**Product:** combination pliers for trade and home use

**Who and why**
Electricians, fitters and householders want one cheap hand tool that grips, bends, twists and cuts wire, and also holds small round bar.

**Volume and cost**
- 200,000 a year
- Factory cost no more than €5, packed

**What it must do**
- Grip sheet and wire down to 0.5 mm at the tip
- Open to 30 mm at the tip, with a positive limit
- Hold round bar from 8 to 20 mm in diameter
- Cut 2 mm hard steel wire. This takes about 4,500 N between cutting edges
- Also cut soft wire up to 2 mm with a square end, not a pinched one

**The hand**
- A strong one-handed squeeze is 500 N, and that should be enough for every cut
- With the 2 mm wire in the cutter, no more than 85 mm across the handles where the hand squeezes
- Soft to the palm, with no bare metal under the hand
- The hand must not slide towards the working end

**Strength and life**
- Users will put both hands to a stubborn wire. Cutting the 2 mm hard wire must leave no crack and no bent handle
- Ten such cuts must leave no visible nick in the cutting edges

**Size and mass**
- Closed, it fits a tool-roll pocket of 230 × 75 × 20 mm
- Under 400 g

**Environment**
- Damp vans, sheds and building sites; greasy hands
- An oiled finish is acceptable

**Not needed**
- Rating for live electrical work
- Self-opening handles

## Design

**What the hardest cut asks**

The 2 mm hard wire sets the loads. It takes 4,500 N at the edges and the hand gives 500 N, so one hand needs a ratio of 9.

Two plain levers can't reach that here. The hand's force acts about 105 mm behind the pivot. A ratio of 9 would put the cutter 105 / 9 = 11.7 mm from the pivot, inside the joint itself. Adding all the spare pocket length to the handles gives 129 / 22.2 = 5.8, which is still short.

A compound linkage could reach 9, but it adds links and pivots to drill, harden and fit. At €5 I keep one pivot, and the shortfall is for the buyer to judge. The cutter sits just ahead of the joint, centred 22.2 mm from the rivet, for a ratio of 105 / 22.2 = 4.7. The 2 mm wire then takes 4,500 / 4.7 = 950 N, a two-handed push, and the steel has to bear that load. The jaws don't yet do so with enough margin.

**Two levers, lapped at the joint**

In a box joint one lever passes through a slot in the other. It is stiff, but the slot has to be closed round the inner lever, and it hides the joint's rims. I choose a lap joint: each lever carries a disc 28 mm across and half of the 12 mm head thickness. Both are machined from open sides, and the bare rims can do the square cut.

Each rim has two notches, at least 2.5 mm wide and 1.7 mm deep. Opening the handles by 23° lines them up in pairs. Closing shears the wire at the lap faces, which leaves a square end.

The heel of each jaw meets the other lever's shoulder at 38°. That is the opening limit, and it needs no extra piece.

**Four jobs along one jaw**

From the tip back come fine teeth, a hollow for bar, the cutter and the rim notches.

- **Teeth:** twelve a side at 1.2 mm pitch, offset by half a pitch so that they mesh.
- **Hollow:** five grooves in each jaw. Closed, its inner crests lie on a 7.1 mm circle, so an 8 mm bar is held. A 20 mm bar rests on the hollow's edges at about 23° of opening.
- **Cutter:** each edge is a 65° wedge between a pocket floor sloping at 20° and a back bevel at 45°, with a 0.25 mm land.

Only the cutting edges may touch when the tool closes, or the teeth would hold them apart. The edges therefore stand 0.15 mm proud on each jaw, which leaves 0.3 mm between the flats.

**Steel and the corners that could crack**

The levers are 42CrMo4, hardened to 45 HRC, with the edges at 56 HRC. Plain carbon steel is cheaper but needs a harsher quench, and the recess for the other disc has inside corners where that starts cracks. The alloy steel hardens in oil.

The wall of that recess clears the other rim by 0.25 mm, with only 0.2 mm of radius at its foot, so that the shear notches keep sharp lips. Where jaw and shoulder are in tension, the recess widens locally for a 1 mm radius. At the neck the wall stays close to the rim, and that radius is sunk 0.8 mm into the lap.

The handle's steel core, the tang, is 10.1 × 9.6 mm at its front, 38 mm behind the rivet. With its rounded corners the section modulus is about 125 mm³, so the two-handed cut gives 950 × 67 / 125 = 510 MPa. Yield is about 1,300 MPa. The bending moment falls towards the end, so the tang tapers to 5.8 × 7.8 mm, which saves about 20 g a lever.

**A rivet that fits itself**

A screw could be adjusted, but it needs a thread and something to stop it loosening. A countersunk rivet of 23MnB4, set hot, fills its bores whatever their exact size, and is ground flush.

Its tail is upset into the upper lever and holds fast there. The lower lever turns on the 7 mm shank, under a 9.5 mm head. Cooling leaves about 0.04 mm of play on the shank. The rivet carries hand and cutting force together: (950 + 4,500) / 38 mm² = 143 MPa in shear.

**Handles for the palm**

Dipping the tangs in plastic is cheapest, but a dipped skin can't form a finger stop. I use a moulded PVC sleeve whose guard stands about 10 mm proud of the grip behind it. A softer TPU cushion, 1.5 mm thick and about 93 mm long, is moulded over its back. Ten low pads of the PVC stand through the cushion and key it.

The tang follows one arc, so a curved core can leave the moulding and the sleeve can slide on. Both tangs are alike, so one sleeve design serves both sides and needs one set of moulds.

**Making 400,000 levers a year**

- **Forging:** at this number dies pay for themselves and leave little to cut. They ask for 5° of draft outside, 7° in the pocket and the disc's recess, rounded corners and 1.2 mm of stock on machined faces.
- **Milling:** lap, recess and pocket floor; the back bevel is ground. The bore is drilled and reamed in the same set-up as the lap.
- **Broaching:** teeth, hollow, rim and notches run straight through the thickness, so one pass cuts each profile.
- **Rivet:** cold headed from wire.
- **Sleeves:** two injection shots on the same core. Two pins prop the core in the first shot, and the cushion plugs their holes.

Nothing is bought finished; steel, plastics and adhesive come in as stock.

**Order of assembly**

1. Lay the lower lever on the upper one, lap to lap.
2. Put the hot rivet in through the lower lever and upset its tail.
3. Harden and temper the pair, induction harden the edges, and ease the joint to 0.02 mm of end play.
4. Phosphate, dress the edges together, grind the head and rivet flush, and oil the head.
5. Push a warm sleeve onto each tang with adhesive.

Riveting comes before hardening because the hot rivet would soften hardened steel round its bore. The edges are dressed after hardening, as a pair, so that they meet.

**Check against the brief**

- **Sheet and wire from 0.5 mm:** met; the flats close to 0.3 mm.
- **Tip opening 30 mm, with a limit:** met; 2 × 59 × sin 19° = 38 mm, on steel stops.
- **Bar 8 to 20 mm:** met; the crests close to 7.1 mm, and 20 mm takes 23° of the 38° opening.
- **2 mm hard wire with 500 N:** missed. It takes 950 N; one hand cuts about 1.4 mm. Only the compound linkage would cure this, and its cost and the wider spread of its handles on the wire have still to be worked out.
- **Square cut on 2 mm soft wire:** one hand is strong enough, as 500 × 105 / 13.3 = 3,950 N puts about 1,260 MPa of shear on the wire. The squareness is to be tested. The notches are shallow, so the wire must lie within about 5° of square.
- **85 mm across the handles on 2 mm wire:** met; about 75 mm.
- **Soft, covered handles and a hand stop:** met for a squeezing hand by cushion, sleeve and guard. The neck's inner side stays bare, but it faces the other handle. Comfort is to be tested.
- **No crack or bend at 950 N:** missed for want of margin, and to be tested once the jaws are stronger. The jaw's root is estimated at 1,270 MPa, close to yield, and the corner between rim and neck should bed in slightly, in compression. A harder two-handed push could snap the jaw, so the head, and with it each disc, must be made thicker, by an amount still to be worked out; that uses some of the 51 g in hand.
- **Ten cuts without a nick:** to be tested.
- **Pocket 230 × 75 × 20 mm:** met; 206 × 67 × 16 mm.
- **Under 400 g:** met; 349 g.
- **Damp and grease:** to be tested; phosphate and oil protect the steel, but the ground faces and dressed edges have only the oil.
- **€5:** not costed; the packed tool must be priced at 200,000 a year before release. The single pivot, the plain rivet and the shared sleeve serve it.

Two trade-offs remain. Where the hand squeezes, the handles spread to about 105 mm to line up the notches and about 130 mm at the stop, a stretch for a small hand. The tool also falls outside IS 3650: the head is 2 mm too wide, the notches 0.8 mm too shallow and the bare handles 3 mm too far apart.

To the buyer: the model that follows still has the weaker jaws, and it can't be released until they are strengthened. It also has the single pivot. Will you accept two hands on the 2 mm hard wire, or must one hand do it, even at a higher price?

design.py (build123d, millimetres) builds the pieces and their assembly, and ends with product, the parts list, where each made piece names the folder of its shop programs. Its other words: bodies: what moves as one, the first standing still; joins: how the copies of a body hold; joints: a tree, each at 0 in the pose drawn; holds_by: the pair that keeps a setting, or hand, or load; stops: copies that meet at the end of a range; order: each copy with the way it comes from, and how far; show: about six seconds of the product at work; stands: false if it is held, hung or bolted down; set: formed after fitting; yearly: how many are made in a year; spec: the ratings, loads, sizes and flows of such a product; turn: leaves its place by turning; tolerances: datums, sizes and fits that matter, by piece.

FILE: design.py
"""Combination pliers, 200 mm: two forged halves on a countersunk flush rivet, with cushioned sleeves for grips."""
from functools import cache
from itertools import accumulate, pairwise
from math import cos, radians, sin, sqrt, tan

from build123d import *


# A half is drawn about the rivet, its middle plane at z = 0: jaw to the left, handle to the right, disc on top.
UPPER, LOWER = 1, -1  # the face of each half in which its cutter pocket lies

# Head
head_t = 12
tip, cheek, heel = (-3.2, 59), (-17.3, 26), (-16.2, 4)  # corners of the jaw's back
tip_r, cheek_r = 2, 8
taper_y = 10
nose_taper = 1.2  # degrees a face
facet = ((-15.8, 10, 6), (-17, 26, 2), (-7.3, 48.5, 5.2))  # corners of the bevel on the jaw's back
draft, pocket_draft, panel_draft = 5, 7, 10
stock = 1.2  # on the forging's machined faces, less the draft
die_r, die_fillet_r = 1.2, 3  # the forging's outer and inner corners

# Joint
disc_r, rim_gap = 14, 0.25
foot_r = 0.2  # of the recess's wall, within the gap, so that the shear notches keep their sharp lips
relief_d, relief_r = 10, 1  # the recess widens for a larger radius at that foot, where jaw and shoulder are in tension
reliefs = {UPPER: [(92, 2), (-20, 1.1)],  # angle, and gap to the other half's rim
           LOWER: [(92, 1.3), (-20, 1.1)]}  # against cracks in the quench
undercut_angle, undercut_gap, undercut_depth = -80, 0.3, 0.8  # at the neck that radius is sunk into the lap
neck_x = 3  # where the rim runs into the neck
web = [(-1, -12), (3.5, -21), (6, -21), (6, -12)]  # forged stock in that corner, for the broach to cut its radius from
root_r, shoulder_r = 1.5, 2  # from the rim into jaw and neck, and from the shear notch into the shoulder
notch_w, notch_root_r = 2.5, 12.3
heel_angle = 165  # of the shear notch under the jaw's heel
shear_opening, opening = 23, 38  # where the notches line up, and where heels meet shoulders
panel_r, panel_w, panel_depth = 8.3, 4.3, 1.6
panel_corner_r = 1  # rounded for the die
panel_axis, panel_spans = 97, (164, 84)

# Jaws
jaw_gap, root_gap = 0.3, 0.7
tooth_pitch, tooth_h, tooth_count, teeth_y = 1.2, 0.6, 12, 43.8
pipe_y, groove_r = 36.8, 0.5
pipe_teeth = [(0.2, 6.2), (2.4, 5.5), (1.8, 3.6), (4, 3.2), (3.3, 1.3), (5, 0)]  # a quarter of the oval
pocket_y, pocket_d, floor_r = 22.2, 11.8, 1.5
edge_land = 0.25
edge_length = 9.6  # it stands proud of the jaw, so that nothing but the edges butts
edge_from, edge_to = pocket_y - edge_length / 2, pocket_y + edge_length / 2
edge_depth = 2.5  # behind the middle plane
floor_angle, edge_angle = 20, 45  # the cutter's milled and ground bevels
bevel_from = {UPPER: disc_r - stock, LOWER: edge_from - 1}  # the back bevel starts in the recess, or short of the disc
bevel_to = pipe_y - pipe_teeth[3][1]  # and runs out in the pipe grip

# Neck: y, inner x, outer x, half thickness, corner radius
neck_rows = [(-2, 3, 16.5, 8.6, 0.8), (-14, 3, 16, 7.9, 0.8), (-26, 4, 17, 5.8, 1.3)]
# Tang: the same, with radii about bow_centre for x. It tapers along this arc, on which its sleeve slides on
bow_centre = (-160, -101)
tang_rows = [(-38, 180.4, 190.5, 4.8, 2.8), (-50, 180.6, 190.3, 4.7, 2.8), (-62, 181, 190.1, 4.6, 2.8), (-74, 181.4, 189.9, 4.5, 2.7),
             (-86, 181.6, 189.5, 4.4, 2.7), (-98, 181.7, 189.2, 4.3, 2.7), (-110, 181.8, 188.9, 4.2, 2.6), (-122, 182, 188.7, 4.1, 2.5),
             (-134, 182.4, 188.6, 4, 2.4), (-146, 183, 188.5, 3.8, 2.2)]
shoulder_y = -3  # as forged
tang_end, tang_end_draft = -141, 20
bore_end = tang_end - 1.5  # room for adhesive and for a long tang

# Rivet: set hot, with its tail fast in the upper half; the lower half turns on its shank, under its countersunk head
upset_d = 8.5
rivet_d, head_d, sink_angle = 7, 9.5, 60
sink_d = {UPPER: upset_d, LOWER: head_d}
shank_play, end_play = 0.04, 0.02  # the shank fills its bore and shrinks as it cools; the joint, drawn tight, is eased

# Grip. A row is a point of the outline, then the point at which its rounding reaches the flat top.
grip_t, band_t, cushion_t = 16, 15, 1.5
grip_draft, mouth_r = 2, 3
guard_rows = [(29, -2, 25.5, -2), (30.5, -7, 26, -5.5), (29.5, -10.5, 25, -7), (26, -13, 22.5, -8.5), (22.5, -15.5, 18.5, -11)]
back_rows = [(20.5, -21, 14.5, -18.5), (21, -29, 14.5, -29.5), (24, -41, 17.5, -43), (28, -54, 21.5, -56), (31.5, -69, 25, -70),
             (33, -86, 26.5, -86), (32.5, -100, 26, -99), (31.5, -113, 25, -113), (30.5, -131, 24.5, -130)]
butt_rows = [(30.5, -140, 24.5, -139), (30.3, -144, 24.5, -141.5), (28.5, -146.3, 24, -143), (25, -147, 23, -143.5), (21.5, -147, 22, -143.5)]
band_rows = [(2.5, -4, 8, -4), (2.5, -13, 8, -13), (2.5, -22, 8, -22), (2.5, -30, 8, -29), (6, -40.5, 10, -39.5), (11.5, -53.5, 15, -52.5),
             (16, -67, 19.5, -66), (18.5, -85, 22, -85), (18, -101, 21.5, -101), (17, -117, 20.5, -117), (16.5, -131, 20, -131),
             (16.5, -140, 20, -139), (16.7, -143.5, 20, -141), (18, -145.7, 20.5, -142.5), (21, -146.5, 21.5, -143), (24, -146.5, 23, -143)]
step_line = [(21.5, -131), (22, -114), (23, -101), (24, -85), (22, -68), (18.5, -56), (13.5, -43), (10, -29), (9.5, -16), (9.5, -2)]
step_run, overlap, lip = 0.5, 2, 1.4  # from the step to the top of the back, to the band's buried side and to the cushion
grip_mouth = [(1, -31.5), (5.5, -27.5), (5.5, -16), (24, -5), (35, -5), (35, 0), (1, 0)]  # the front, and the window over the neck
cushion_front = [(25, -35.5), (21, -36.5), (17, -39.5), (16, -44.5), (17.7, -50)]
cushion_rear = [(23.1, -121), (24.2, -125), (27.5, -128), (35, -129.5)]
pad_count, pad_from, pad_to = 10, -52, -112
pad_length, pad_h, pad_draft = 4.5, 0.4, 10
pad_w = 6
pin_at, pin_d, pin_draft = (26, -116), 2, 3  # the mould's pins that prop its core; the cushion plugs their holes


def slope(angle):
    return tan(radians(angle))


def ray(angle, along, aside=0):
    """A point so far along a ray from the rivet, and so far to its left."""
    return Vector(along, aside).rotate(Axis.Z, angle)


def on_bow(radius, y):
    """The x at which an arc about the tang's centre passes y."""
    return bow_centre[0] + sqrt(radius ** 2 - (y - bow_centre[1]) ** 2)


def nose_plane(face):
    """The tapered face of the nose, on top (1) or underneath (-1)."""
    return Plane((0, taper_y, face * head_t / 2), z_dir=(0, slope(nose_taper), face))


@cache
def handle_blank(end=tang_end):
    """Neck and tang as forged."""
    half = head_t / 2 + stock
    with BuildPart() as handle:
        for y, inner, outer, h, r in neck_rows + [(y, on_bow(a, y), on_bow(b, y), h, r) for y, a, b, h, r in tang_rows]:
            lean = h * slope(draft)
            with BuildSketch(Plane.XZ.offset(-y)) as section:
                Polygon((inner, 0), (inner + lean, -h), (outer - lean, -h), (outer, 0), (outer - lean, h), (inner + lean, h), align=None)
                fillet([v for v in section.vertices() if abs(v.Y) > h / 2], r)
        loft()
        front, rear = shoulder_y - half * slope(draft), end + half * slope(tang_end_draft)
        with BuildSketch(Plane.YZ):
            Polygon((shoulder_y, 0), (front, half), (rear, half), (end, 0), (rear, -half), (front, -half), align=None)
        extrude(amount=handle.part.bounding_box().max.X + stock, mode=Mode.INTERSECT)
    return handle.part


@cache
def sleeve_bore():
    """The ground neck and the tang, a little longer."""
    with BuildPart() as handle:
        add(handle_blank(bore_end))
        for face in (1, -1):
            split(bisect_by=Plane((0, 0, face * head_t / 2), z_dir=(0, 0, face)), keep=Keep.BOTTOM)
    return handle.part


@cache
def cutter_pocket(side, over=0):
    """The round pocket over the cutter. Its floor slopes down to the edge; over leaves stock on it."""
    with BuildPart() as pocket:
        with BuildSketch(Plane.XY.offset(head_t)):
            with Locations((0, pocket_y)):
                Circle(pocket_d / 2 + head_t / 2 * slope(pocket_draft))
        extrude(amount=-2 * head_t, taper=pocket_draft)
        split(bisect_by=Plane((0, 0, edge_land - edge_depth + over), z_dir=(slope(floor_angle), 0, 1)))
        fillet(pocket.faces().sort_by(Axis.Z)[0].edges(), floor_r)
    return pocket.part if side == UPPER else pocket.part.mirror(Plane.XY)


@cache
def make_forging(side):
    half = head_t / 2 + stock
    with BuildPart() as forging:
        # Jaw, with a facet on each side of its back
        with BuildSketch() as jaw:
            Polygon((stock, heel[1]), (stock, tip[1]), tip, cheek, heel, align=None)
            fillet(jaw.vertices().sort_by(Axis.X)[1:], tip_r)
            fillet(jaw.vertices().sort_by(Axis.X)[0], cheek_r)
        extrude(amount=half, both=True, taper=draft)
        fillet(forging.faces().filter_by(Plane.XY).edges(), die_r)
        for face in (1, -1):
            a, b, c = (Vector(x, y, face * z) for x, y, z in facet)
            split(bisect_by=Plane(a, z_dir=(c - a).cross(b - a) * face), keep=Keep.BOTTOM)
        add(handle_blank())
        # Room for the other half's disc, then this half's own disc
        room_r, rim_r = disc_r - stock / 2, disc_r + stock
        with BuildSketch(Plane.XZ) as room:
            foot, mouth = (room_r - (half - stock) * slope(pocket_draft), -stock), (room_r, -half)
            Polygon((0, -stock), (0, -head_t), (rim_r, -head_t), (rim_r, -half), mouth, foot, align=None)
            for corner, r in ((foot, die_fillet_r), (mouth, die_r)):
                fillet(room.vertices().sort_by_distance(corner)[0], r)
        revolve(axis=Axis.Z, mode=Mode.SUBTRACT)
        with BuildSketch(Plane.XZ) as disc:
            corners = [(rim_r - abs(z) * slope(draft), z) for z in (-stock, half)]
            Polygon((0, -stock), corners[0], (rim_r, 0), corners[1], (0, half), align=None)
            fillet([disc.vertices().sort_by_distance(corner)[0] for corner in corners], die_r)
        revolve(axis=Axis.Z)
        # Web between disc and neck
        for face, height in ((1, half), (-1, stock)):
            with BuildSketch():
                Polygon(*web, align=None)
            extrude(amount=height, dir=(0, 0, face), taper=draft)
        # Sunk panels round the rivet
        floor = Plane.XY.offset(head_t / 2 - panel_depth)
        for middle, span in zip((panel_axis, panel_axis + 180), panel_spans):
            with BuildSketch(floor):
                with BuildLine():
                    CenterArc((0, 0), panel_r, middle - span / 2, span)
                trace(line_width=panel_w)
            extrude(amount=2 * panel_depth, dir=(0, 0, 1), taper=-panel_draft, mode=Mode.SUBTRACT)
        fillet(forging.faces().filter_by(lambda f: f.is_coplanar(floor)).edges(), panel_corner_r)
        add(cutter_pocket(side, stock), mode=Mode.SUBTRACT)
    return forging.part


def front_profile(side, over=0):
    """Broached off a half: cutter, pipe grip, meshing teeth, shoulder, shear notch and rim. over leaves stock on the edge."""
    flat, root, clear = -jaw_gap / 2, -root_gap / 2, disc_r + 6
    jaw_root = (root, sqrt(disc_r ** 2 - root ** 2))
    cutter = [(root, edge_from), (over, edge_from), (over, edge_to), (flat, edge_to)]
    pipe = [(-x, pipe_y - y) for x, y in pipe_teeth] + [(-x, pipe_y + y) for x, y in pipe_teeth[-2::-1]]
    teeth = [(flat + side * (-1) ** k * tooth_h / 2, teeth_y + k * tooth_pitch / 2) for k in range(2 * tooth_count)]
    nose = [(flat, teeth_y + tooth_count * tooth_pitch), (flat, tip[1] + stock), (clear, tip[1] + stock)]
    turn, aside = radians(opening - shear_opening), notch_w / 2
    shoulder = [ray(180 - heel_angle - opening, r, aside) for r in (clear, (notch_root_r - aside * sin(turn)) / cos(turn))]
    notch = [ray(180 - heel_angle - shear_opening, r, aside) for r in (notch_root_r, sqrt(disc_r ** 2 - aside ** 2))]
    with BuildSketch() as profile:
        with BuildLine():
            Polyline(jaw_root, *cutter, *pipe, *teeth, *nose, *shoulder, *notch)
            RadiusArc(jaw_root, notch[1], disc_r)
        make_face()
        for corners, r in ((pipe[1::2], groove_r), ([jaw_root], root_r), ([shoulder[1]], shoulder_r), ([notch[0]], aside)):
            fillet([profile.vertices().sort_by_distance(corner)[0] for corner in corners], r)
    return profile.sketch


def rear_profile():
    """Broached off a half: the heel and its shear notch, then the rim and the neck's inner side, until that curves away."""
    clear, behind = disc_r + 6, neck_rows[-1][0]
    heel_face = [ray(heel_angle, r, -notch_w / 2) for r in (notch_root_r, clear)]
    with BuildSketch() as profile:
        with BuildLine():
            Polyline(*heel_face, (-clear, behind), (neck_x, behind), (neck_x, 0), close=True)
        make_face()
        Circle(disc_r, mode=Mode.SUBTRACT)
        fillet(profile.vertices().sort_by_distance((neck_x, -disc_r))[0], root_r)
        with Locations(ray(heel_angle, notch_root_r + notch_w)):
            SlotOverall(2 * notch_w, notch_w, rotation=heel_angle)
    return profile.sketch


def relief_places(side):
    undercut = ray(undercut_angle, disc_r + undercut_gap - relief_d / 2) + (0, 0, undercut_depth)
    return [*(ray(angle, disc_r + gap - relief_d / 2) for angle, gap in reliefs[side]), undercut]


def recess(place, d, corner_r):
    """A round cut down to the lap, with a radius at the foot of its wall."""
    with BuildPart() as cut:
        with Locations(place):
            Cylinder(d / 2, head_t, align=(Align.CENTER, Align.CENTER, Align.MAX))
        fillet(cut.edges().sort_by(Axis.Z)[-1], corner_r)
    return cut.part


def make_half(side):
    with BuildPart() as half:
        add(make_forging(side))
        # Ground faces
        for face in (1, -1):
            split(bisect_by=Plane((0, 0, face * head_t / 2), z_dir=(0, 0, face)), keep=Keep.BOTTOM)
            split(bisect_by=nose_plane(face), keep=Keep.BOTTOM)
        # Teeth, rim, notches and stops
        for profile in (front_profile(side), rear_profile()):
            extrude(profile, amount=head_t, both=True, mode=Mode.SUBTRACT)
        # Lap
        add(recess((0, 0), 2 * (disc_r + rim_gap), foot_r), mode=Mode.SUBTRACT)
        for place in relief_places(side):
            add(recess(place, relief_d, relief_r), mode=Mode.SUBTRACT)
        # The pocket's floor, milled so that the two edges meet
        add(cutter_pocket(side), mode=Mode.SUBTRACT)
        # Back bevel of the cutter
        edge_z, back_z = -side * edge_depth, -side * head_t / 2
        with BuildSketch(Plane.XZ.offset(-bevel_from[side])):
            with BuildLine():
                Polyline((0, edge_z), (0, back_z), (-abs(back_z - edge_z) / slope(edge_angle), back_z), close=True)
            make_face()
        extrude(amount=bevel_to - bevel_from[side], dir=(0, 1, 0), mode=Mode.SUBTRACT)
        # Rivet hole
        with Locations((0, 0, head_t / 2)):
            CounterSinkHole(rivet_d / 2, sink_d[side] / 2, counter_sink_angle=sink_angle)
    return half.part


def make_upper_half():
    return make_half(UPPER)


def make_lower_half():
    return make_half(LOWER)


def head_profile(shank_r):
    """Radius and height from the rim of the rivet's head down its cone to the shank."""
    lean = slope(sink_angle / 2)
    head_r = head_d / 2 - end_play * lean
    return [(head_r, head_t / 2), (shank_r, head_t / 2 - (head_r - shank_r) / lean)]


def make_rivet():
    """As set and ground flush, head up: the tail fills the upper half's bore and countersink."""
    r, shank_r, upset_r, end = rivet_d / 2, (rivet_d - shank_play) / 2, upset_d / 2, head_t / 2
    with BuildPart() as rivet:
        with BuildSketch(Plane.XZ):
            with BuildLine():
                tail = (r, 0), (r, (upset_r - r) / slope(sink_angle / 2) - end), (upset_r, -end)
                Polyline((0, end), *head_profile(shank_r), (shank_r, 0), *tail, (0, -end), close=True)
            make_face()
        revolve(axis=Axis.Z)
    return rivet.part


def beside_step(shift, run=0):
    """Rows along the step between the grip's back and its band."""
    return [(x + shift, y, x + shift + run, y) for x, y in step_line]


def rounded_body(rounded, other, thickness, inset=0):
    """Lofted through level sections: flat on top and bottom, its outline two runs of rows. inset shrinks the first run."""
    rows = [(Vector(row[:2]), Vector(row[2:])) for row in rounded + other]
    last, steepest = len(rounded) - 1, 84
    rows[:last] = [(edge + (crown - edge).normalized() * inset, crown) for edge, crown in rows[:last]]
    with BuildPart() as body:
        for angle in map(radians, range(-steepest, steepest + 1, steepest // 4)):
            with BuildSketch(Plane.XY.offset((thickness / 2 - inset) * sin(angle) / sin(radians(steepest)))):
                with BuildLine():
                    sides = []
                    for run in (rows[:last + 1], rows[last:]):
                        lengths = accumulate(((b[0] - a[0]).length for a, b in pairwise(run)), initial=0)
                        sides.append(Edge.make_spline([crown + (edge - crown) * cos(angle) for edge, crown in run], parameters=list(lengths)))
                    add(sides)
                    Line(sides[1] @ 1, sides[0] @ 0)
                make_face()
        loft()
    return body.part


@cache
def grip_skin():
    """The outside of grip and cushion: a round back with the finger guard, and a thinner band on the inner side."""
    with BuildPart() as skin:
        add(rounded_body(guard_rows + back_rows + butt_rows, beside_step(0, step_run), grip_t))
        add(rounded_body(band_rows, beside_step(overlap), band_t))
        with BuildSketch() as mouth:
            Polygon(*grip_mouth, align=None)
            fillet([mouth.vertices().sort_by_distance(corner)[0] for corner in grip_mouth[2:4]], mouth_r)
        extrude(amount=grip_t, both=True, taper=-grip_draft, mode=Mode.SUBTRACT)
    return skin.part


@cache
def grip_pads():
    """A row of pads along the back, which stand through the cushion and key it."""
    back = Edge.make_spline([Vector(row[:2]) for row in back_rows])
    start, end = (back.param_at_point(back.intersect(Plane.XZ.offset(-y)).vertices()[0]) for y in (pad_from, pad_to))
    places = [start + (end - start) * k / (pad_count - 1) for k in range(pad_count)]
    with BuildPart() as pads:
        with BuildSketch():
            with Locations([Plane(back @ u, x_dir=back % u, z_dir=(0, 0, 1)).location * Pos(0, pad_h - cushion_t) for u in places]):
                Rectangle(pad_length, 2 * cushion_t)
        extrude(amount=pad_w / 2, both=True, taper=pad_draft)
    return pads.part


@cache
def cushion_recess():
    """All that lies over the grip's own back within the cushion's outline, and the holes of the core's two props."""
    inner_side = [(x + lip, y) for x, y in step_line[::-1] if cushion_rear[0][1] < y < cushion_front[-1][1]]
    with BuildPart() as room:
        with BuildSketch():
            with BuildLine():
                Spline(*cushion_front, *inner_side, *cushion_rear)
                Polyline(cushion_rear[-1], (cushion_rear[-1][0], cushion_front[0][1]), cushion_front[0])
            make_face()
        extrude(amount=grip_t, both=True)
        add(rounded_body(guard_rows + back_rows + butt_rows, beside_step(-overlap), grip_t, cushion_t), mode=Mode.SUBTRACT)
        with BuildSketch():
            with Locations(pin_at):
                Circle(pin_d / 2)
        extrude(amount=grip_t / 2, both=True, taper=-pin_draft)
    return room.part


@cache
def first_shot():
    """The grip with the tang's room still filled."""
    with BuildPart() as shot:
        add(grip_skin())
        add(cushion_recess(), mode=Mode.SUBTRACT)
        add(grip_pads())
    return shot.part


def make_grip():
    """A sleeve of plasticised PVC, drawn as it sits: pushed on warm, it stretches over the forging's scatter."""
    with BuildPart() as grip:
        add(first_shot())
        add(sleeve_bore(), mode=Mode.SUBTRACT)
    return grip.part


def make_cushion():
    """A soft second shot, which spreads the hand's pressure."""
    with BuildPart() as cushion:
        add(grip_skin())
        add(cushion_recess(), mode=Mode.INTERSECT)
        add(grip_pads(), mode=Mode.SUBTRACT)
        add(sleeve_bore(), mode=Mode.SUBTRACT)
    return cushion.part


def half_tolerances(side):
    """From the lap and the rivet hole. At worst the lands still overlap by 0.1, and the teeth stay clear of each other."""
    edge_z, lap, bore = -side * edge_depth, [-panel_r, 0, 0], [rivet_d / 2, 0, head_t / 6]
    flanks = [[-jaw_gap / 2, teeth_y + (k + 1 / 4) * tooth_pitch, 0] for k in (0, tooth_count - 1)]
    return {"general": "ISO 2768-mK", "datums": [lap, bore], "features": [
        {"at": bore, "size": "H10"},  # the hot rivet takes its size
        {"at": ray(45, disc_r) + (0, 0, head_t / 4), "size": "h10", "position": 0.1},  # rim
        {"at": ray(-50, disc_r + rim_gap) - (0, 0, head_t / 4), "size": "H10", "position": 0.1},  # recess
        {"at": [0, pocket_y, edge_z + side * edge_land / 2], "place": 0.02},  # land
        {"at": [-1, pocket_y, edge_z - side * slope(edge_angle)], "place": 0.025},  # back bevel
        {"at": [-1, pocket_y, edge_z + side * (edge_land + slope(floor_angle))], "place": 0.05},  # floor
        *[{"at": flank, "place": 0.04} for flank in flanks]]}


pivot = (0, 0, grip_t / 2)

if __name__ == "__main__":
    face_up, face_down = Location(pivot), Location(pivot, (0, 180, 0))
    grip, cushion = make_grip(), make_cushion()
    assembly = Compound(children=[
        face_down * make_lower_half(),  # Lower half-1
        face_up * make_upper_half(),  # Upper half-1
        face_down * make_rivet(),  # Rivet-1
        face_down * grip,  # Grip-1
        face_up * grip,  # Grip-2
        face_down * cushion,  # Cushion-1
        face_up * cushion,  # Cushion-2
    ])

forged = {"material": "alloy steel 42CrMo4", "finish": "steel", "inside": "blackened steel"}

product = {
    "name": "Combination pliers",
    "yearly": 200000,
    "pieces": {
        "Lower half": {"folder": "lower_half", **forged},
        "Upper half": {"folder": "upper_half", **forged},
        "Rivet": {"folder": "rivet", "material": "bolt steel 23MnB4", "finish": "steel", "set": True},
        "Grip": {"folder": "grip", "material": "PVC", "finish": "#1e1f23 plastic"},
        "Cushion": {"folder": "cushion", "material": "TPU", "finish": "#e0283a plastic"},  # a soft grade, which bonds to PVC
    },
    "bodies": {"upper lever": ["Upper half-1", "Rivet-1", "Grip-2", "Cushion-2"], "lower lever": ["Lower half-1", "Grip-1", "Cushion-1"]},
    "joins": [["Rivet-1", "Upper half-1", "stake"],
              ["Grip-1", "Lower half-1", "glue"], ["Cushion-1", "Grip-1", "overmould"],
              ["Grip-2", "Upper half-1", "glue"], ["Cushion-2", "Grip-2", "overmould"]],
    "joints": [{"name": "jaws", "type": "hinge", "on": "upper lever", "moves": "lower lever", "at": pivot, "axis": [0, 0, -1],
                "range": [0, opening], "holds_by": "hand"}],
    # Closed, the cutter's edges butt; open, each heel meets the other half's shoulder
    "stops": [{"joint": "jaws", "at": angle, "between": ["Lower half-1", "Upper half-1"]} for angle in (0, opening)],
    "order": [{"put": ["Upper half-1"]},
              {"put": ["Lower half-1"], "from": [0, 0, -1], "travel": 20},
              {"put": ["Rivet-1"], "from": [0, 0, -1], "travel": 20},
              # The pair is hardened, eased, dressed and ground. Each cushion is shot onto its grip, from the back;
              # the finished sleeve is then pushed along the tang's arc, with adhesive
              {"group": "left sleeve", "steps": [{"put": ["Grip-1"]}, {"put": ["Cushion-1"], "from": [-1, 0, 0], "travel": 20}]},
              {"group": "right sleeve", "steps": [{"put": ["Grip-2"]}, {"put": ["Cushion-2"], "from": [1, 0, 0], "travel": 20}]},
              *[{"put": [sleeve], "from": [0, -1, 0], "travel": 10,
                 "turn": {"at": [side * bow_centre[0], bow_centre[1], 0], "axis": [0, 0, -side], "angle": 45}}
                for sleeve, side in (("@left sleeve", LOWER), ("@right sleeve", UPPER))]],
    "show": [{"move": {"jaws": angle}, "seconds": 1.5} for angle in (opening, 0, shear_opening, 0)],
    "stands": False,
    "tolerances": {"Upper half": half_tolerances(UPPER), "Lower half": half_tolerances(LOWER)},
    # A full squeeze of 500 N cuts hard wire to about 1.4 mm; the 2 mm test wire takes about 950 N, 105 from the rivet
    "spec": {"size": [206, 68, None], "grams": 349, "loads": [{"joint": "jaws", "newtons": 950}]},
}
